**Background**

Many new cars carry a spare wheel, and their drivers need a jack to change it at the roadside. We want a scissor jack that stands under the sill and is wound up with a loose crank. It lies unused in a damp boot for years, then has to work in rain and grit. It will see a few dozen lifts in its life.

**Goals**

- Lift 800 kg at the saddle. We want this at every height; if it can't be had low down, the label must say what can.
- Go under a sill 110 mm above the ground and raise it to at least 300 mm.
- Need no more than 150 N of hand force at rated load.
- Go from closed to its greatest height in no more than 75 turns.
- Hold the load when the hand leaves the crank.
- Raise the saddle straight and keep it level.

**Constraints**

- The crank exists: a round hook of 10 mm and a throw of 120 mm. It is turned from beside the car.
- The sill has a hanging seam 6 mm thick that runs along the car.
- Stowed, the jack fits a space of 430 x 85 x 110 mm.
- Mass is at most 2.5 kg.
- It stands on hard, level ground.
- Volume is 200,000 a year. This is a cheap product, and cost weighs heavily in every choice. Processes and suppliers are open.

**Design reasoning**

**1. Rate the load by height**

With load W and arms at angle a above the level, the screw pulls W / tan a. With the arms chosen below, a saddle at 110 mm puts them at 10 degrees. There 800 kg (7,850 N) would pull 7,850 / 0.18 = 44 kN and need nearly 500 N at the crank. Full load at every height and a 150 N hand can't both be had.

I cap the pull at 7,850 N, which is reached with 800 kg at 45 degrees. The label then reads 800 kg from 255 mm up, 460 kg at 200, 270 kg at 150, 170 kg at 120, 140 kg at 110 and 100 kg at 97 (7,850 x tan a / 9.81). A label that ended at 120 mm would give no load for the lowest sill. Each arm carries at most 7,850 / (2 sin 45°) = 5,550 N.

**2. Arms of 137 mm between holes**

Saddle height is 61.5 + 2 x 137 x sin a, so 300 mm is reached at 61 degrees. Arms of 120 mm would take full load from 231 mm, but reach 300 mm only at 84 degrees, with almost nothing in hand. Arms of 170 mm would make the closed jack 451 mm long, too long for the boot.

**3. Two pivots at each end, tied by teeth**

With one shared pin, the saddle could tip freely on it. I give each arm its own pivot, 35 mm from its neighbour's, and mesh toothed arm ends at a pitch radius of 17.5 mm. Left and right angles then stay equal. The teeth of an arm's two walls stand half a pitch apart, so one pressing, turned end for end, meshes with itself.

One sheet of 2.28 mm makes a narrow tooth. Thicker arms would add mass along their whole length, and a drawn rim would stretch the edge round every tooth gap. I spot-weld a flat tooth plate to each wall instead, which makes the teeth 4.56 mm wide. There are two kinds of plate, as the weld sits in the same place on both walls but the teeth don't.

**4. Channels that fold into each other**

Closed, the upper and lower pivots are only 36 mm apart in height, and the arms' walls overlap near the side joints. The upper arm is therefore 34.2 mm wide and folds into the lower one of 42 mm. Both are S355 sheet with a rib sunk 1 mm into each wall. The lower arm also has a lip along each free edge, and drawn collars that leave 0.4 mm between its ears and the upper arm's.

**5. A waisted base and a ridged saddle**

The base's walls must stay close to the arms at the pivots, where it is 52 mm wide. A straight channel of that width would have about 20 mm of flat sole either side of the middle. Flaring the ends to 76 mm gives about 32 mm.

The saddle is 3.42 mm sheet. Two ridges over its walls carry the sill, with a groove between them. A dip across both ridges takes the 6 mm seam. It lies square to the screw, so the crank points out from the car.

Shoulder rivets of 9 mm step down to 8 mm in one bracket wall. The step takes the setting force, so the bracket isn't pinched onto the arm. The head stands 0.3 mm off its wall: if it seated as well as the step, spreading the tail would bend the walls of a bracket that came out wide. First samples must show that the widths of base and saddle stay within that 0.3 mm.

**6. A thread that holds, at the price of turns**

I choose Tr12 x 3. At its mean engaged diameter of 10.45 mm the lead angle is atan(3 / (π x 10.45)) = 5.2 degrees. I estimate the friction angle of greased steel at 7 to 9 degrees, so it holds without a brake.

A 4 mm pitch would cut the travel from 73 turns to 55, but its 7.3 degrees could run back. A 14 mm screw with that pitch has 6.1 degrees, which leaves under a degree and adds mass. Holding matters more than winding time.

Torque at full pull is 7,850 x 5.225 mm x tan(14.2°) = 10.4 Nm, or 87 N at the crank. The 8.4 mm core sees 142 MPa of tension and 89 MPa of shear, 210 MPa combined; the 8.3 mm undercut where the thread ends sees 216 MPa. C45 yields at 340 MPa even when normalised, so cold-worked it takes that without quenching, which could bend so long a screw.

**7. A rolling thrust bearing**

A plain collar with a mean radius of 8 mm and friction of 0.15 would add 9.4 Nm, and the hand force would reach 165 N. I buy a banded ball thrust bearing, 12 x 26 x 9 mm, greased, with a static rating of 16 kN: twice the pull. The trunnion's flat is only 14 mm wide, so a 4.76 mm washer carries the whole race across it.

**8. Trunnions and end stops**

Two 22 mm pins of 42CrMo4 join the ears. One is threaded as the nut and the other is bored for the screw's neck. Both are steel, like the screw; that the thread lasts a few dozen greased lifts isn't shown yet, and wear must be tested at the label's loads.

Upward, the thread ends in an undercut and a 45 degree shoulder, which meets the nut's countersunk mouth at 79 degrees. Forcing the crank then squeezes only screw and nut. Without the shoulder the jack would wind on until the left and right ears met at 88.7 degrees: 89 turns in all, for 5 mm more lift. Downward, the screw's pinched tip meets the nut at 7.5 degrees, before the frame closes on itself. The crank then can't buckle the screw by forcing the closed frame.

**Making 200,000 a year**

- Arms: progressive die. Inside bend radius is 2.5 mm, more than the sheet's thickness.
- Tooth plates and washer: blanked and pierced.
- Base and saddle: blanked, pressed, then pierced so that forming can't move the holes.
- Rivets: cold-headed from soft C10C wire.
- Trunnions: cold-formed slugs of one section, then drilled; the nut is threaded in the same chucking.
- Screw: head formed from drawn wire; neck, undercut and shoulder turned and thread cut.
- Finish: black paint on the frame, zinc on the washer, oil on the screw. The nut's thread is masked.

**Assembly**

1. Weld one plate of each kind to each arm, then drill the pivot hole through walls and plates together.
2. Mesh the lower arms in the base at equal angles and set two rivets. Do the same with the upper arms and saddle.
3. Lower the upper ears between the lower ears, push in the trunnions and stake their ends. Paint the frame as one.
4. Slide bearing and washer onto the screw. Grease with plain lithium grease; MoS2 could unlock the thread.
5. Run the screw through the plain trunnion into the nut.
6. With the jack closed, stake the screw's two retaining lugs and pinch its tip.

**Check against the brief**

- 800 kg at every height: missed below 255 mm, where the label's lower loads apply. From 255 mm up: missed as drawn. The upper arm's walls see a nominal 57 MPa where the web ends, but a cautious estimate has that spot yielding from an arm force of about 4.2 kN, against 5.55 kN. By the same estimate the lower arm also falls short, at 5.25 kN, and the base is at its limit. The label's 460 kg at 200 mm puts 460 x 9.81 / (2 sin 30.4°) = 4.46 kN on each arm, so by the upper arm's estimate it is missed as drawn too. From 150 mm down the label's loads put 3.8 to 4.1 kN there, too near 4.2 kN to count as met. The load test must also cover 460 kg at 200 mm. Before it, arms and base need thicker sheet, worked out to carry 5.55 kN with margin, and a wider frame, as the bearing's washer has only 1.3 mm a side between the upper ears; this draws on the 0.3 kg left under the mass limit.
- Under a 110 mm sill: met, 97 mm.
- Raise to 300 mm: met, 330 mm over the ridges and 328 mm in the dip.
- Hand force: met by calculation, about 90 N at the label's loads.
- 75 turns: met by calculation. The whole travel takes 274 x (cos 7.5° - cos 79°) / 3 = 73 turns, which leaves almost two for scatter in the stops; 300 mm takes 46.
- Holding: met by calculation with the estimated friction; to be tested greased and wet.
- Straight and level: to be tested. Tooth clearance lets a pair of arms swing about 0.6 degrees either way, by estimate.
- Crank hook: met, a 12 mm hole for 10 mm.
- Seam: met, the dip's floor is 6 mm wide.
- Stowage: met, 385 x 76 x 97 mm in a space of 430 x 85 x 110 mm.
- Mass: met as drawn, 2.2 kg calculated; to be worked out again with the thicker sheet and tooth plates.
- Years in a damp boot, then work in rain and grit: to be tested before release, as the thread lies open.
- Cost: not costed; to be worked out for 200,000 a year with the thicker sheet and tooth plates.

Two weak spots remain. Fully raised, the jack tips over along the car on a slope of about 5 degrees (32 / 330); the full stowage width would add less than one degree. The label allows only hard, level ground. The teeth are near their limit with a side load of a tenth of the rating, and a full load 15 mm off centre may pass it. Thicker tooth plates are needed, sized for that load; the base then widens at the pivots.

To the buyer: the model that follows doesn't yet have the thicker sheet, the thicker tooth plates or the wider frame and base. It can't be released without them.

design.py (build123d, millimetres) builds the pieces and their assembly, and ends with product, the parts list, where each made piece names the folder of its shop programs. Its other words: bodies: what moves as one, the first standing still; joins: how the copies of a body hold; joints: a tree, each at 0 in the pose drawn; stops: copies that meet at the end of a range; loops: pins that close a linkage; couples: gears, screws, belts and cables; order: each copy with the way it comes from, and how far; show: about six seconds of the product at work; set: formed after fitting; carries: the load of its use; yearly: how many are made in a year; spec: the ratings, loads, sizes and flows of such a product; lead: screwed in along its way.

FILE: design.py
"""Scissor jack for a car, 800 kg."""
from collections import namedtuple
from math import acos, asin, atan2, cos, degrees, pi, radians, sin, tan

from build123d import *


# Load by height, as on the jack's label. It keeps the screw's pull, load / tan(arm angle), to 7850 N and the crank under 18 Nm:
#   saddle height, mm   255 to 330   200   150   120   110    97
#   load, kg            800          460   270   170   140   100
RATED = 7850                        # N, with the arms at 45 degrees or steeper

# Linkage
ARM_L = 137                         # between an arm's holes
PIVOT_X = 17.5                      # each pivot from the middle; also the pitch radius of the teeth
PIVOT_Z = 30
EAR_R = 20.5
POSE, CLOSED = 30, 7.5              # arm angles above the level; closed, the jack is 97 high
OPEN = degrees(acos(26.1 / ARM_L))  # the screw's shoulder stops the nut with each trunnion 26.1 outside its pivots, at a height of 330 and before the left and right ears meet
T = 2.28                            # sheet of arms and base, 13 gauge
BEND_R = 2.5
PLAY, GAP = 0.3, 0.4                # across a trunnion's hole; between neighbouring walls

# Arms: x runs along the web from the pivot, heights count from the web's outer face
Arm = namedtuple("Arm", "half pivot_h ear_h web_x depth rib_drop first_tooth")
COLLAR_H = 1.2                      # drawn collars in the ears space the lower arm from the upper
LOWER = Arm(half=21, pivot_h=23.5, ear_h=18, web_x=(2, 113), depth=(31, 34.5), rib_drop=1, first_tooth=(3, 4))
UPPER = Arm(half=LOWER.half - T - COLLAR_H - GAP, pivot_h=19.5, ear_h=17, web_x=(-2, 108), depth=(30, 35), rib_drop=0, first_tooth=(4, 3))
TOOTH_STEP = 360 / 14               # tooth to gap; the two walls differ by one step, so that like arms mesh
PLATE_TOOTH, MATING_TOOTH = LOWER.first_tooth  # so each arm takes one plate of either kind
TOOTH_APEX, GAP_APEX = 42, 11       # where the flanks would meet; they clear by 0.3, and stay free when the load takes up the pivots' play
TOOTH_R, GAP_R = 3.7, 3             # a welded plate doubles the teeth to the width of a drawn rim
SPOT_AT, SPOT_ANGLE = 13, -31.5     # a plate's one spot weld, from the pivot and the line of holes: on the flat between bore, rib and bend
LAND_D = 15.4                       # the plate's tail round that weld, two nuggets of 7.55 wide
RIB_X, RIB_L, RIB_W, RIB_H = 66, 95, 7, 1
LIP_X, LIP_L, LIP_ANGLE, LIP_LEG = 12, 120, 20, 2.3  # the lip ends at the tooth plate
RELIEF_W = 2.5                      # a notch frees the lip from the ear
NECK_R = 8
WEB_HOLE_D, WEB_HOLE_X = 9, (22, 75)

# Base
BASE_L, BASE_H, BASE_END_H, BASE_END_BOW = 147, 41.5, 8, 2
BASE_HALF, BASE_END_HALF = LOWER.half + T + GAP + T, 37
BASE_FLARE_X, BASE_FLARE_R = (34, 66), 50
BASE_TOP_X, BASE_TOP_R, BASE_BEND_R = 37, 30, 4

# Saddle: z counts from its pivots
SADDLE_L, SADDLE_TOP, SADDLE_SKIRT, SADDLE_CORNER_R = 56.5, 31.5, 10.5, 3
SADDLE_T = 3.42                     # 10 gauge, as the whole load bears on its top
SADDLE_HALF = UPPER.half + GAP + SADDLE_T
GROOVE_DEPTH, GROOVE_HALF, RIDGE_W = 3, 6, 8.5  # the groove keeps the load on the ridges, over the walls
DIP_DEPTH, DIP_HALF, DIP_BLEND = 2.5, 3, 8      # the dip across both ridges takes a sill's seam of 6

# Rivets
RIVET_D, RIVET_HOLE = 9, 9.2
HEAD_D, HEAD_H, HEAD_R = 14, 2.5, 0.6
TAIL_D, TAIL_H, TAIL_CHAMFER = 10.5, 3, 1.6
STEM_D, STEM_HOLE = 8, 8.2          # the step to the stem keeps the bracket from pinching the arm
HEAD_RELIEF = 0.3                   # under a rivet's head, so that only the step seats and setting bends no wall

# Trunnions
PIN_D, PIN_FLAT, PIN_HALF = 22, 8.5, 22.8
PIN_BORE, PIN_MOUTH, PIN_SINK = 12.3, 13, 18  # the wide countersink at the back seats the screw's lugs
NUT_MOUTH = 11.5
STAKE_D, STAKE_AT, STAKE_DEPTH = 6, 9.3, 0.6

# Thrust bearing and its seat
BEARING_D, BEARING_H, RACE_D, SHELL_R = 26, 9, 22, 1.5  # a steel shell centres the races and keeps the grease in
WASHER_D, WASHER_T = 27, 4.76       # thick, to carry the whole race across the trunnion's narrow flat
SHOULDER = PIN_FLAT + WASHER_T + BEARING_H  # from the plain trunnion's axis

# Lead screw and nut, ISO 2904 Tr12 x 3 - 7H/7e: z counts from the bearing's shoulder toward the eye
SCREW_D, PITCH, THREAD_ANGLE = 12, 3, 30  # the lead angle of 5.2 degrees locks itself: a greased steel thread has a friction angle of 7 to 9
PITCH_D, ROOT_D = 10.3, 8.4
NUT_MINOR, NUT_PITCH_D, NUT_MAJOR = 9, 10.6, 12.5
UNDERCUT_D, UNDERCUT_L = 8.3, 4     # the thread runs out here, below the shoulder that stops the nut
SHANK_D, SHANK_L, THREAD_L, TIP_CHAMFER = 11.8, 343.5, 240, 2  # the crests may be 11.76 to 12; the bearing passes freely over them
SEAT_D, SEAT_L = SCREW_D - 0.05, 40  # the turned neck: a sliding seat for the bearing, and the journal in the plain trunnion
HUB_D, HUB_L, HUB_R = 20, 2.5, 0.3  # the bearing's abutment
FLANGE_D, FLANGE_L, FLANGE_R = 23, 5, 2  # the flat eye meets the flange without a blend
EYE_END, EYE_W, EYE_R, EYE_NECK, EYE_T = 36, 24.5, 12, 19, 5
EYE_Z, EYE_HOLE = 21.5, 12          # takes a crank hook of 10 mm
EYE_TURN = 54
LUG_D, LUG_W, LUG_L, DENT = 15, 4, 3.5, 1  # two staked lugs retain the screw and push the empty jack shut
LUG_Z = -SHOULDER - PIN_D / 2 + (PIN_SINK - SCREW_D) / 2 - GAP  # their root, in the countersink
PINCH_W, PINCH_T = 14, 7.5          # the pinched tip meets the nut when the jack is closed, before the frame does

UP, DOWN = (Align.CENTER, Align.CENTER, Align.MIN), (Align.CENTER, Align.CENTER, Align.MAX)


def side_x(angle):
    """Each trunnion from the middle."""
    return PIVOT_X + ARM_L * cos(radians(angle))


def rise(angle):
    return ARM_L * sin(radians(angle))


def crank(angle):
    """Degrees of the screw from the pose to this arm angle."""
    return 2 * (side_x(POSE) - side_x(angle)) / PITCH * 360


def tilt(arm):
    """The web's angle to the line through the holes."""
    return degrees(asin((arm.pivot_h - arm.ear_h) / ARM_L))


def ear(arm):
    return Vector(ARM_L * cos(radians(tilt(arm))), arm.ear_h)


def edge_at(arm, x):
    """A point on the wall's free edge."""
    return Vector(x, arm.depth[0] + (arm.depth[1] - arm.depth[0]) * x / ARM_L)


def rib_place(arm):
    return Pos(0, arm.pivot_h) * Rot(0, 0, -tilt(arm)) * Pos(RIB_X, -arm.rib_drop)


def lip_place():
    """Where the lower arm's lip starts, with x along its root."""
    return Location(edge_at(LOWER, LIP_X), degrees(atan2(LOWER.depth[1] - LOWER.depth[0], ARM_L)))


def teeth(angle):
    """Corners of three teeth round a pivot, from gap to gap; the first tooth points along angle."""
    return [Vector(GAP_APEX if k % 2 else TOOTH_APEX, 0).rotate(Axis.Z, angle + k * TOOTH_STEP) for k in range(-1, 6)]


def wall_outline(arm, first_tooth):
    """One wall above its bend: the teeth round the pivot, and the ear."""
    foot = BEND_R + T
    corners = [Vector(0, arm.pivot_h) + corner for corner in teeth(first_tooth * TOOTH_STEP - tilt(arm))]
    with BuildSketch() as wall:
        with BuildLine():
            FilletPolyline((arm.web_x[0], foot), (ear(arm).X, foot), edge_at(arm, ear(arm).X), edge_at(arm, LIP_X), *corners,
                           radius=[0] * 4 + [GAP_R, TOOTH_R] * 3 + [GAP_R], close=True)
        make_face()
        with Locations(ear(arm)):
            Circle(EAR_R)
        fillet(wall.vertices().filter_by(lambda v: abs(v.Y - foot) < 0.01).sort_by(Axis.X)[-1], NECK_R)
        if arm is LOWER:  # room for the lip, and its relief at the ear
            with Locations(lip_place()):
                Rectangle(LIP_L + RELIEF_W, 10, align=Align.MIN, mode=Mode.SUBTRACT)
                with Locations((LIP_L + RELIEF_W / 2, 0)):
                    Circle(RELIEF_W / 2, mode=Mode.SUBTRACT)
    return wall.sketch


def wall_plane(arm, side):
    """A wall's outer face; the normal points to -y."""
    return Plane.XZ.offset(-side * arm.half)


def channel(arm):
    """Web, bends and ribbed walls."""
    with BuildPart() as part:
        with BuildSketch(Plane.YZ.offset(arm.web_x[0])):
            with Locations((0, arm.half)):
                RectangleRounded(2 * arm.half, 2 * arm.half, BEND_R + T)
                RectangleRounded(2 * (arm.half - T), 2 * (arm.half - T), BEND_R, mode=Mode.SUBTRACT)
            split(bisect_by=Plane.XZ.offset(-BEND_R - T))
        extrude(amount=arm.web_x[1] - arm.web_x[0])
        for side, first_tooth in zip((-1, 1), arm.first_tooth):
            with BuildSketch(wall_plane(arm, side)):
                add(wall_outline(arm, first_tooth))
            extrude(amount=side * T)
            for depth, mode in ((T, Mode.ADD), (0, Mode.SUBTRACT)):
                with BuildSketch(wall_plane(arm, side).offset(side * depth)):
                    with Locations(rib_place(arm)):
                        SlotOverall(RIB_L + 2 * RIB_H, RIB_W + 2 * RIB_H)
                extrude(amount=side * RIB_H, taper=45, mode=mode)
    return part.part


def arm_holes(arm):
    with BuildSketch(Plane.XZ) as holes:
        with Locations((0, arm.pivot_h)):
            Circle(RIVET_HOLE / 2)
        with Locations(ear(arm)):
            Circle((PIN_D + PLAY) / 2)
    return holes.sketch


def make_lower_arm():
    arm = LOWER
    with BuildPart() as part:
        add(channel(arm))
        for side in (-1, 1):
            with BuildSketch(wall_plane(arm, side).offset(side * T)):
                with Locations(ear(arm)):
                    Circle((PIN_D + PLAY + T) / 2)
            extrude(amount=side * COLLAR_H)
        across_lip = Plane.XZ.offset(-arm.half - BEND_R) * lip_place() * Plane.YZ.location * Rot(0, 0, -90)
        with BuildPart(mode=Mode.PRIVATE) as lip:
            with BuildSketch(Plane(across_lip)):
                with BuildLine():
                    bend = CenterArc((0, 0), BEND_R + T / 2, 180, -LIP_ANGLE)
                    PolarLine(bend @ 1, LIP_LEG, direction=bend % 1)
                trace(line_width=T)
            extrude(amount=LIP_L)
        add([lip.part, lip.part.mirror(Plane.XZ)])
        extrude(arm_holes(arm), 2 * arm.half, both=True, mode=Mode.SUBTRACT)
        mouths = part.edges().filter_by(GeomType.CIRCLE).filter_by(lambda e: abs(e.radius - (PIN_D + PLAY) / 2) < 0.01).group_by(Axis.Y)
        fillet(mouths[0] + mouths[-1], T / 2)
    return part.part


def make_upper_arm():
    with BuildPart() as part:
        add(channel(UPPER))
        extrude(arm_holes(UPPER), 2 * UPPER.half, both=True, mode=Mode.SUBTRACT)
        with Locations(*[(x, 0) for x in WEB_HOLE_X]):
            Hole(WEB_HOLE_D / 2, 2 * T)
    return part.part


def tooth_plate_outline(first_tooth):
    with BuildSketch() as plate:
        with BuildLine():
            FilletPolyline(*teeth(0), radius=[0] + [TOOTH_R, GAP_R] * 2 + [TOOTH_R, 0], close=True)
        make_face()
        Circle(GAP_APEX)
        with PolarLocations(SPOT_AT, 1, SPOT_ANGLE - first_tooth * TOOTH_STEP):
            Circle(LAND_D / 2)
        fillet(plate.vertices().filter_by(lambda v: abs(Vector(v).length - GAP_APEX) < 0.01), GAP_R)
    return plate.sketch


def tooth_plate(first_tooth):
    with BuildPart() as part:
        extrude(tooth_plate_outline(first_tooth), T)
        Hole(RIVET_HOLE / 2)
    return part.part


def make_tooth_plate():
    return tooth_plate(PLATE_TOOTH)


def make_mating_tooth_plate():
    return tooth_plate(MATING_TOOTH)


def plate_place(arm, first_tooth):
    """Tooth on tooth: outside the lower arm's walls, inside the upper arm's."""
    middle = arm.half + T / 2 if arm is LOWER else arm.half - 1.5 * T
    side = -1 if first_tooth == arm.first_tooth[0] else 1
    return Plane.XZ.offset(-side * middle - T / 2).location * Pos(0, arm.pivot_h) * Rot(0, 0, first_tooth * TOOTH_STEP - tilt(arm))


def base_form(inset):
    """The waisted trough of the base: its outside at inset 0, its inside at T."""
    reach = BASE_L / 2 + 10
    half = [(BASE_FLARE_X[0], BASE_HALF), (BASE_FLARE_X[1], BASE_END_HALF), (reach, BASE_END_HALF + 2)]
    with BuildPart() as form:
        with BuildSketch(Plane.XY.offset(inset)):
            with BuildLine():
                wall = FilletPolyline(*[(-x, y) for x, y in half[::-1]], *half, radius=BASE_FLARE_R)
                mirror(about=Plane.XZ)
                for end in (wall @ 0, wall @ 1):
                    Line(end, (end.X, -end.Y))
            make_face()
            if inset:
                offset(amount=-inset, kind=Kind.INTERSECTION)
        extrude(amount=BASE_H + 5)
        fillet(form.edges().group_by(Axis.Z)[0].filter_by(Axis.Y, reverse=True), BASE_BEND_R + T - inset)
    return form.part


def make_base():
    end, wide = BASE_L / 2, BASE_END_HALF + 2
    with BuildPart() as part:
        add(base_form(0))
        add(base_form(T), mode=Mode.SUBTRACT)
        with BuildSketch(Plane.XZ):
            with BuildLine():
                slope = FilletPolyline((-end, BASE_END_H), (-BASE_TOP_X, BASE_H), (BASE_TOP_X, BASE_H), (end, BASE_END_H), radius=BASE_TOP_R)
                Polyline(slope @ 1, (BASE_L, BASE_END_H), (BASE_L, 0), (-BASE_L, 0), (-BASE_L, BASE_END_H), slope @ 0)
            make_face()
        extrude(amount=BASE_L, both=True, mode=Mode.INTERSECT)
        with BuildSketch():
            with BuildLine():
                rim = ThreePointArc((end, -wide), (end + BASE_END_BOW, 0), (end, wide))
                Polyline(rim @ 1, (0, wide), (0, -wide), rim @ 0)
            make_face()
            mirror(about=Plane.YZ)
        extrude(amount=BASE_H, mode=Mode.INTERSECT)
        for d, way in ((STEM_HOLE, 1), (RIVET_HOLE, -1)):
            with BuildSketch(Plane.XZ):
                with Locations((-PIVOT_X, PIVOT_Z), (PIVOT_X, PIVOT_Z)):
                    Circle(d / 2)
            extrude(amount=way * BASE_L, mode=Mode.SUBTRACT)
    return part.part


def saddle_section(x, dip, inset):
    """Across the saddle at x: two ridges, lowered by dip, and the groove between them."""
    ridge, floor, low = SADDLE_TOP - dip - inset, SADDLE_TOP - GROOVE_DEPTH - inset, -SADDLE_SKIRT - 5
    half = [(SADDLE_HALF - inset, low), (SADDLE_HALF - inset, ridge), (SADDLE_HALF - RIDGE_W, ridge), (GROOVE_HALF, floor)]
    radii = [0, BEND_R + SADDLE_T - inset, 2 * SADDLE_T - inset, 2 * BEND_R + inset]
    with BuildSketch(Plane.YZ.offset(x)) as section:
        with BuildLine():
            FilletPolyline(*half, *[(-y, z) for y, z in half[::-1]], radius=radii + radii[::-1], close=True)
        make_face()
    return section.sketch


def saddle_form(inset):
    """The saddle's outside at inset 0, its inside at SADDLE_T."""
    blend = [(DIP_HALF + DIP_BLEND * k / 4, DIP_DEPTH * (1 + cos(pi * k / 4)) / 2) for k in range(5)]
    with BuildPart() as form:
        loft([saddle_section(x, dip, inset) for x, dip in blend])
        extrude(saddle_section(0, DIP_DEPTH, inset), DIP_HALF, dir=(1, 0, 0))
        extrude(saddle_section(DIP_HALF + DIP_BLEND, 0, inset), SADDLE_L / 2, dir=(1, 0, 0))
        mirror(about=Plane.YZ)
    return form.part


def make_saddle():
    with BuildPart() as part:
        add(saddle_form(0))
        add(saddle_form(SADDLE_T), mode=Mode.SUBTRACT)
        with BuildSketch(Plane.XZ):
            with Locations((0, -SADDLE_SKIRT)):
                RectangleRounded(SADDLE_L, 2 * SADDLE_TOP, SADDLE_CORNER_R, align=(Align.CENTER, Align.MIN))
        extrude(amount=SADDLE_L, both=True, mode=Mode.INTERSECT)
        for d, way in ((RIVET_HOLE, 1), (STEM_HOLE, -1)):
            with BuildSketch(Plane.XZ):
                with Locations((-PIVOT_X, 0), (PIVOT_X, 0)):
                    Circle(d / 2)
            extrude(amount=way * SADDLE_L, mode=Mode.SUBTRACT)
    return part.part


def rivet(half, wall, relief=0):
    """Shoulder rivet, as set in a bracket of this half width and wall."""
    with BuildPart() as part:
        with Locations((0, 0, half + relief)):
            Cylinder(HEAD_D / 2, HEAD_H, align=UP)
            Cylinder(RIVET_D / 2, 2 * half + relief - wall, align=DOWN)
            Cylinder(STEM_D / 2, 2 * half + relief, align=DOWN)
        with Locations((0, 0, -half)):
            Cylinder(TAIL_D / 2, TAIL_H, align=DOWN)
        fillet(part.edges().sort_by(Axis.Z)[-1], HEAD_R)
        chamfer(part.edges().sort_by(Axis.Z)[0], TAIL_CHAMFER)
    return part.part


def make_base_rivet():
    return rivet(BASE_HALF, T, HEAD_RELIEF)


def make_saddle_rivet():
    return rivet(SADDLE_HALF, SADDLE_T, HEAD_RELIEF)


def trunnion(staked):
    """A pin along y with its flat toward +z; each end is staked twice over the ear."""
    with BuildPart() as part:
        with BuildSketch(Plane.XZ):
            Circle(PIN_D / 2)
            split(bisect_by=Plane.XZ.offset(-PIN_FLAT))
        extrude(amount=PIN_HALF, both=True)
        for side in (-1, 1) if staked else ():
            with BuildSketch(Plane.XZ.offset(side * (LOWER.half + PLAY))):
                with GridLocations(2 * STAKE_AT, 0, 2, 1):
                    Circle(STAKE_D / 2)
            extrude(amount=side * (PIN_HALF - LOWER.half - PLAY - STAKE_DEPTH))
            with BuildSketch(Plane.XZ.offset(side * PIN_HALF)):
                with GridLocations(PIN_D, 0, 2, 1):
                    Circle(STAKE_D / 2 + STAKE_DEPTH)
            extrude(amount=-side * STAKE_DEPTH, mode=Mode.SUBTRACT)
    return part.part


def groove_w(d, pitch_d, root_d):
    """A thread's groove at diameter d; at the pitch diameter it is half a pitch wide."""
    return PITCH / 2 + (d - pitch_d) * (1 if root_d < pitch_d else -1) * tan(radians(THREAD_ANGLE / 2))


def groove_turn(root_d, pitch_d, mouth_d):
    """One right-hand turn of a trapezoidal groove, from +x at z = 0."""
    half = [(d / 2, groove_w(d, pitch_d, root_d) / 2) for d in (root_d, mouth_d)]
    with BuildPart() as groove:
        with BuildSketch(Plane.XZ):
            Polygon(*[(r, -z) for r, z in half], *half[::-1], align=None)
        sweep(path=Helix(PITCH, PITCH, root_d / 2, mode=Mode.PRIVATE), is_frenet=True)
    return groove.part


NUT_Z = -SHOULDER - 2 * side_x(POSE)  # the nut's axis along the screw
THREAD_START = -SHANK_L - PITCH       # the screw's groove passes +x here
NUT_START = (THREAD_START - NUT_Z + PITCH * (0.5 + EYE_TURN / 360)) % PITCH  # and the nut's groove here
STOP_Z = -SHOULDER - 2 * side_x(OPEN) + PIN_FLAT  # the nut's flat when the jack is fully raised


def make_nut_trunnion(staked=True):
    groove = groove_turn(NUT_MAJOR, NUT_PITCH_D, NUT_MINOR - 0.4)
    with BuildPart() as part:
        add(trunnion(staked))
        with Locations((0, 0, PIN_FLAT)):
            CounterSinkHole(NUT_MINOR / 2, NUT_MOUTH / 2, counter_sink_angle=90)
        add([groove.moved(Pos(0, 0, NUT_START + k * PITCH)) for k in range(-5, 4)], mode=Mode.SUBTRACT)
    return part.part


def make_plain_trunnion(staked=True):
    with BuildPart() as part:
        add(trunnion(staked))
        with Locations((0, 0, PIN_FLAT)):
            CounterSinkHole(PIN_BORE / 2, PIN_MOUTH / 2, counter_sink_angle=90)
        with Locations(-Plane.XY.offset(-PIN_D / 2)):
            CounterSinkHole(PIN_BORE / 2, PIN_SINK / 2, counter_sink_angle=90)
    return part.part


FLAT_Z = HUB_L + FLANGE_L           # where the flat eye starts


def head_outline():
    """Half section of hub, flange and eye."""
    hub, flange, neck, eye = HUB_D / 2, FLANGE_D / 2, EYE_NECK / 2, EYE_W / 2
    with BuildSketch() as head:
        with BuildLine():
            FilletPolyline((0, 0), (hub, 0), (hub, HUB_L), (flange, HUB_L), (flange, FLAT_Z - 1.5), (neck, FLAT_Z + 0.5), (eye, EYE_Z - 3), (eye, EYE_END), (0, EYE_END),
                           radius=[0, 0, 0, 0, FLANGE_R, FLANGE_R, EYE_R, EYE_R, 0], close=True)
        make_face()
    return head.sketch

def make_lead_screw(staked=True):
    groove = groove_turn(ROOT_D, PITCH_D, SCREW_D + 0.4)
    with BuildPart() as part:
        revolve(Plane.XZ * head_outline(), Axis.Z)
        with Locations((0, 0, FLAT_Z)), GridLocations(0, EYE_T + EYE_W, 1, 2):
            Box(2 * EYE_W, EYE_W, EYE_END, align=UP, mode=Mode.SUBTRACT)
        with Locations(Plane.XZ * Pos(0, EYE_Z)):
            Cylinder(EYE_HOLE / 2, FLANGE_D, mode=Mode.SUBTRACT)
        Cylinder(SHANK_D / 2, SHANK_L, align=DOWN)
        Cylinder(SEAT_D / 2, SEAT_L, align=DOWN)
        chamfer(part.edges().sort_by(Axis.Z)[0], TIP_CHAMFER)
        fillet(part.edges().filter_by_position(Axis.Z, -0.1, 0.1).sort_by(SortBy.LENGTH)[0], HUB_R)
        foot = STOP_Z - (NUT_MOUTH - UNDERCUT_D) / 2
        with BuildSketch(Plane.XZ):  # the undercut, and a shoulder of 45 degrees that fits the nut's mouth
            Polygon((UNDERCUT_D / 2, foot - UNDERCUT_L), (SCREW_D, foot - UNDERCUT_L),
                    (SCREW_D, foot + SCREW_D - UNDERCUT_D / 2), (UNDERCUT_D / 2, foot), align=None)
        revolve(axis=Axis.Z, mode=Mode.SUBTRACT)
        add([groove.moved(Pos(0, 0, THREAD_START + k * PITCH)) for k in range(THREAD_L // PITCH + 1)], mode=Mode.SUBTRACT)
        if staked:
            with Locations((0, 0, LUG_Z - LUG_L)), GridLocations(SEAT_D, 0, 2, 1):
                Box(2 * DENT, SEAT_D, LUG_W, align=DOWN, mode=Mode.SUBTRACT)
            with BuildPart() as lugs:
                with Locations((0, 0, LUG_Z)):
                    Cylinder(LUG_D / 2, LUG_L, align=DOWN)
                chamfer(lugs.edges().sort_by(Axis.Z)[-1], (LUG_D - SCREW_D) / 2)
                Box(2 * LUG_D, LUG_W, SHANK_L, mode=Mode.INTERSECT)
            pinch = Plane.XY.offset(-SHOULDER - 2 * side_x(CLOSED) - PIN_D / 2)
            split(bisect_by=pinch)
            with BuildSketch(pinch):
                SlotOverall(PINCH_W, PINCH_T, rotation=90 + EYE_TURN + crank(CLOSED))
            extrude(amount=-SHANK_L - pinch.origin.Z, taper=15)
    return part.part


def ring(outer, bore, height):
    with BuildPart() as part:
        Cylinder(outer / 2, height, align=UP)
        Hole(bore / 2)
    return part.part


def make_washer():
    return ring(WASHER_D, PIN_BORE, WASHER_T)


def make_bearing_seat_ring():
    """With the shell, which stands round the shaft ring."""
    with BuildPart() as part:
        add(ring(BEARING_D, PIN_BORE, BEARING_H - GAP))
        fillet(part.edges().sort_by(SortBy.LENGTH)[-2:].sort_by(Axis.Z)[-1], SHELL_R)
        with Locations((0, 0, BEARING_H / 2)):
            Cylinder((RACE_D + PLAY) / 2, BEARING_H, align=UP, mode=Mode.SUBTRACT)
    return part.part


def make_bearing_shaft_ring():
    with BuildPart() as part:
        add(ring(RACE_D, SCREW_D, BEARING_H / 2))
        chamfer(part.edges().filter_by(GeomType.CIRCLE), HUB_R)
    return part.part


SIDE_X, SCREW_Z, SADDLE_Z = side_x(POSE), PIVOT_Z + rise(POSE), PIVOT_Z + 2 * rise(POSE)

if __name__ == "__main__":
    lower = Pos(PIVOT_X, 0, PIVOT_Z) * Rot(0, -POSE - tilt(LOWER), 0) * Pos(0, 0, -LOWER.pivot_h)
    upper = Pos(PIVOT_X, 0, SADDLE_Z) * Rot(180, 0, 0) * Rot(0, -POSE - tilt(UPPER), 0) * Pos(0, 0, -UPPER.pivot_h)
    left, along_x = Rot(0, 0, 180), Rot(0, 90, 0)
    drive = Pos(SIDE_X, 0, SCREW_Z) * along_x
    lower_arm, upper_arm, base_rivet, saddle_rivet = make_lower_arm(), make_upper_arm(), make_base_rivet(), make_saddle_rivet()
    plate, mating_plate = make_tooth_plate(), make_mating_tooth_plate()
    arms = [(turn * at, arm) for at, arm in ((lower, LOWER), (upper, UPPER)) for turn in (left, Location())]
    assembly = Compound(children=[
        Location() * make_base(),  # Base-1
        left * lower * lower_arm,  # Lower arm-1
        lower * lower_arm,  # Lower arm-2
        left * upper * upper_arm,  # Upper arm-1
        upper * upper_arm,  # Upper arm-2
        *[at * plate_place(arm, PLATE_TOOTH) * plate for at, arm in arms],  # Tooth plate
        *[at * plate_place(arm, MATING_TOOTH) * mating_plate for at, arm in arms],  # Mating tooth plate
        Pos(0, 0, SADDLE_Z) * make_saddle(),  # Saddle-1
        *[Pos(x, 0, PIVOT_Z) * Rot(-90, 0, 0) * base_rivet for x in (-PIVOT_X, PIVOT_X)],  # Base rivet
        *[Pos(x, 0, SADDLE_Z) * Rot(90, 0, 0) * saddle_rivet for x in (-PIVOT_X, PIVOT_X)],  # Saddle rivet
        Pos(-SIDE_X, 0, SCREW_Z) * along_x * make_nut_trunnion(),  # Nut trunnion-1
        drive * make_plain_trunnion(),  # Plain trunnion-1
        drive * Pos(0, 0, PIN_FLAT) * make_washer(),  # Washer-1
        drive * Pos(0, 0, SHOULDER - BEARING_H) * make_bearing_seat_ring(),  # Bearing seat ring-1
        drive * Pos(0, 0, SHOULDER - BEARING_H / 2) * make_bearing_shaft_ring(),  # Bearing shaft ring-1
        drive * Pos(0, 0, SHOULDER) * Rot(0, 0, -EYE_TURN) * make_lead_screw(),  # Lead screw-1
    ])

SHEET = "structural steel S355"     # the cold-forming strip S355MC, which takes these tight bends
WIRE = "cold-heading steel C10C"
SLUG = "alloy steel 42CrMo4"        # as cold-formed: under 200 MPa at the cross holes with the screw's rated pull
BAR = "steel C45"                   # strong by cold work (216 MPa at most, in the undercut) and not quenched, so that it stays straight
BLACK = "black paint"
BEARING = "banded thrust ball bearing 12 x 26 x 9, greased, 16 kN static"
ARMS = {"lower left": ["Lower arm-1", "Tooth plate-1", "Mating tooth plate-1"], "lower right": ["Lower arm-2", "Tooth plate-2", "Mating tooth plate-2"],
        "upper left": ["Upper arm-1", "Tooth plate-3", "Mating tooth plate-3"], "upper right": ["Upper arm-2", "Tooth plate-4", "Mating tooth plate-4"]}
X, Y = [1, 0, 0], [0, 1, 0]
NUT_AT, PLAIN_AT = [-SIDE_X, 0, SCREW_Z], [SIDE_X, 0, SCREW_Z]
product = {
    "name": "Scissor jack, 800 kg",
    "yearly": 200000,
    "pieces": {
        "Base": {"folder": "base", "material": SHEET, "finish": BLACK},
        "Lower arm": {"folder": "lower_arm", "material": SHEET, "finish": BLACK},
        "Upper arm": {"folder": "upper_arm", "material": SHEET, "finish": BLACK},
        "Tooth plate": {"folder": "tooth_plate", "material": SHEET, "finish": BLACK},
        "Mating tooth plate": {"folder": "mating_tooth_plate", "material": SHEET, "finish": BLACK},
        "Saddle": {"folder": "saddle", "material": SHEET, "finish": BLACK},
        "Base rivet": {"folder": "base_rivet", "material": WIRE, "finish": BLACK, "set": True},
        "Saddle rivet": {"folder": "saddle_rivet", "material": WIRE, "finish": BLACK, "set": True},
        "Nut trunnion": {"folder": "nut_trunnion", "material": SLUG, "finish": BLACK, "set": True},
        "Plain trunnion": {"folder": "plain_trunnion", "material": SLUG, "finish": BLACK, "set": True},
        "Lead screw": {"folder": "lead_screw", "material": BAR, "finish": "steel", "set": True},
        "Washer": {"folder": "washer", "material": SHEET, "finish": "zinc steel"},
        "Bearing seat ring": {"bought": BEARING, "material": "bearing steel 100Cr6", "finish": "steel", "grams": 15},
        "Bearing shaft ring": {"bought": BEARING, "material": "bearing steel 100Cr6", "finish": "steel", "grams": 9},
    },
    "bodies": {
        "base": ["Base-1", "Base rivet-1", "Base rivet-2"],
        **ARMS,
        "saddle": ["Saddle-1", "Saddle rivet-1", "Saddle rivet-2"],
        "nut": ["Nut trunnion-1"],
        "plain": ["Plain trunnion-1", "Washer-1", "Bearing seat ring-1"],
        "screw": ["Lead screw-1", "Bearing shaft ring-1"],
    },
    "joins": [[f"{bracket} rivet-{k}", f"{bracket}-1", "stake"] for bracket in ("Base", "Saddle") for k in (1, 2)]
    + [[plate, arm, "weld"] for arm, *plates in ARMS.values() for plate in plates],  # one spot weld on each tail, on pins through the hole and a gap; the pivot is then drilled in line
    "joints": [
        {"name": "lower left", "type": "hinge", "on": "base", "moves": "lower left", "at": [-PIVOT_X, 0, PIVOT_Z], "axis": Y},
        {"name": "lower right", "type": "hinge", "on": "base", "moves": "lower right", "at": [PIVOT_X, 0, PIVOT_Z], "axis": Y},
        {"name": "nut", "type": "hinge", "on": "lower left", "moves": "nut", "at": NUT_AT, "axis": Y},
        {"name": "plain", "type": "hinge", "on": "lower right", "moves": "plain", "at": PLAIN_AT, "axis": Y},
        {"name": "crank", "type": "screw", "on": "nut", "moves": "screw", "at": NUT_AT, "axis": [-1, 0, 0], "pitch": PITCH,
         "range": [crank(CLOSED), crank(OPEN)]},
        {"name": "upper left", "type": "hinge", "on": "nut", "moves": "upper left", "at": NUT_AT, "axis": Y},
        {"name": "saddle", "type": "hinge", "on": "upper left", "moves": "saddle", "at": [-PIVOT_X, 0, SADDLE_Z], "axis": Y},
        {"name": "upper right", "type": "hinge", "on": "saddle", "moves": "upper right", "at": [PIVOT_X, 0, SADDLE_Z], "axis": Y},
    ],
    "loops": [{"between": ["screw", "plain"], "at": PLAIN_AT, "axis": X},
              {"between": ["screw", "plain"], "at": [SIDE_X + SHOULDER - BEARING_H / 2, 0, SCREW_Z], "axis": X},
              {"between": ["upper right", "plain"], "at": PLAIN_AT, "axis": Y}],
    "couples": [{"follows": "lower right", "drive": "lower left", "ratio": -1, "between": ["Lower arm-2", "Lower arm-1"]},
                {"follows": "upper right", "drive": "saddle", "ratio": 1, "between": ["Upper arm-2", "Upper arm-1"]}],
    "stops": [{"joint": "crank", "at": crank(CLOSED), "between": ["Lead screw-1", "Nut trunnion-1"]},
              {"joint": "crank", "at": crank(OPEN), "between": ["Lead screw-1", "Nut trunnion-1"]}],
    "order": [
        *[{"group": name, "steps": [{"put": [arm]}, *[{"put": [plate], "from": [-1, 0, 0] if name.endswith("right") else X, "travel": 40} for plate in plates]]}
          for name, (arm, *plates) in ARMS.items()],
        {"put": ["Base-1"]},
        {"put": ["@lower left"], "from": [0, 0, 1], "travel": 60},
        {"put": ["@lower right"], "from": [1, 0, 0.3], "travel": 100},
        {"put": ["Base rivet-1", "Base rivet-2"], "from": Y, "travel": 60},
        {"group": "top", "steps": [
            {"put": ["Saddle-1"]},
            {"put": ["@upper left"], "from": [0, 0, -1], "travel": 60},
            {"put": ["@upper right"], "from": [1, 0, -0.3], "travel": 100},
            {"put": ["Saddle rivet-1", "Saddle rivet-2"], "from": [0, -1, 0], "travel": 60}]},
        {"put": ["@top"], "from": [0, 0, 1], "travel": 60},
        {"put": ["Nut trunnion-1", "Plain trunnion-1"], "from": [0, -1, 0], "travel": 60},
        {"group": "drive", "steps": [
            {"put": ["Lead screw-1"]},
            {"put": ["Bearing seat ring-1", "Bearing shaft ring-1"], "from": [-1, 0, 0], "travel": SHANK_L + 10},
            {"put": ["Washer-1"], "from": [-1, 0, 0], "travel": SHANK_L + 10}]},
        # Thread, nut and pivots get plain lithium grease (MoS2 would unlock the thread).
        # Then, with the jack closed, the lugs are staked against the trunnion and the tip is pinched against the nut.
        {"put": ["@drive"], "from": X, "travel": SHANK_L + 10, "lead": PITCH, "at": PLAIN_AT},
    ],
    "show": [{"move": {"crank": crank(10)}, "seconds": 1.2, "steady": True},
             {"move": {"crank": crank(70)}, "seconds": 3.5, "steady": True},
             {"move": {"crank": 0}, "seconds": 2.3, "steady": True}],
    "carries": [{"on": ["Saddle-1"], "newtons": RATED}],
    # 18 Nm is a hand's 150 N on a crank of 120 throw; the base stands on hard, level ground
    "spec": {"size": [379, 76, 198], "grams": 2200,
             "loads": [{"on": "Saddle-1", "newtons": RATED, "way": [0, 0, -1]}, {"joint": "crank", "newton_metres": 18}]},
}
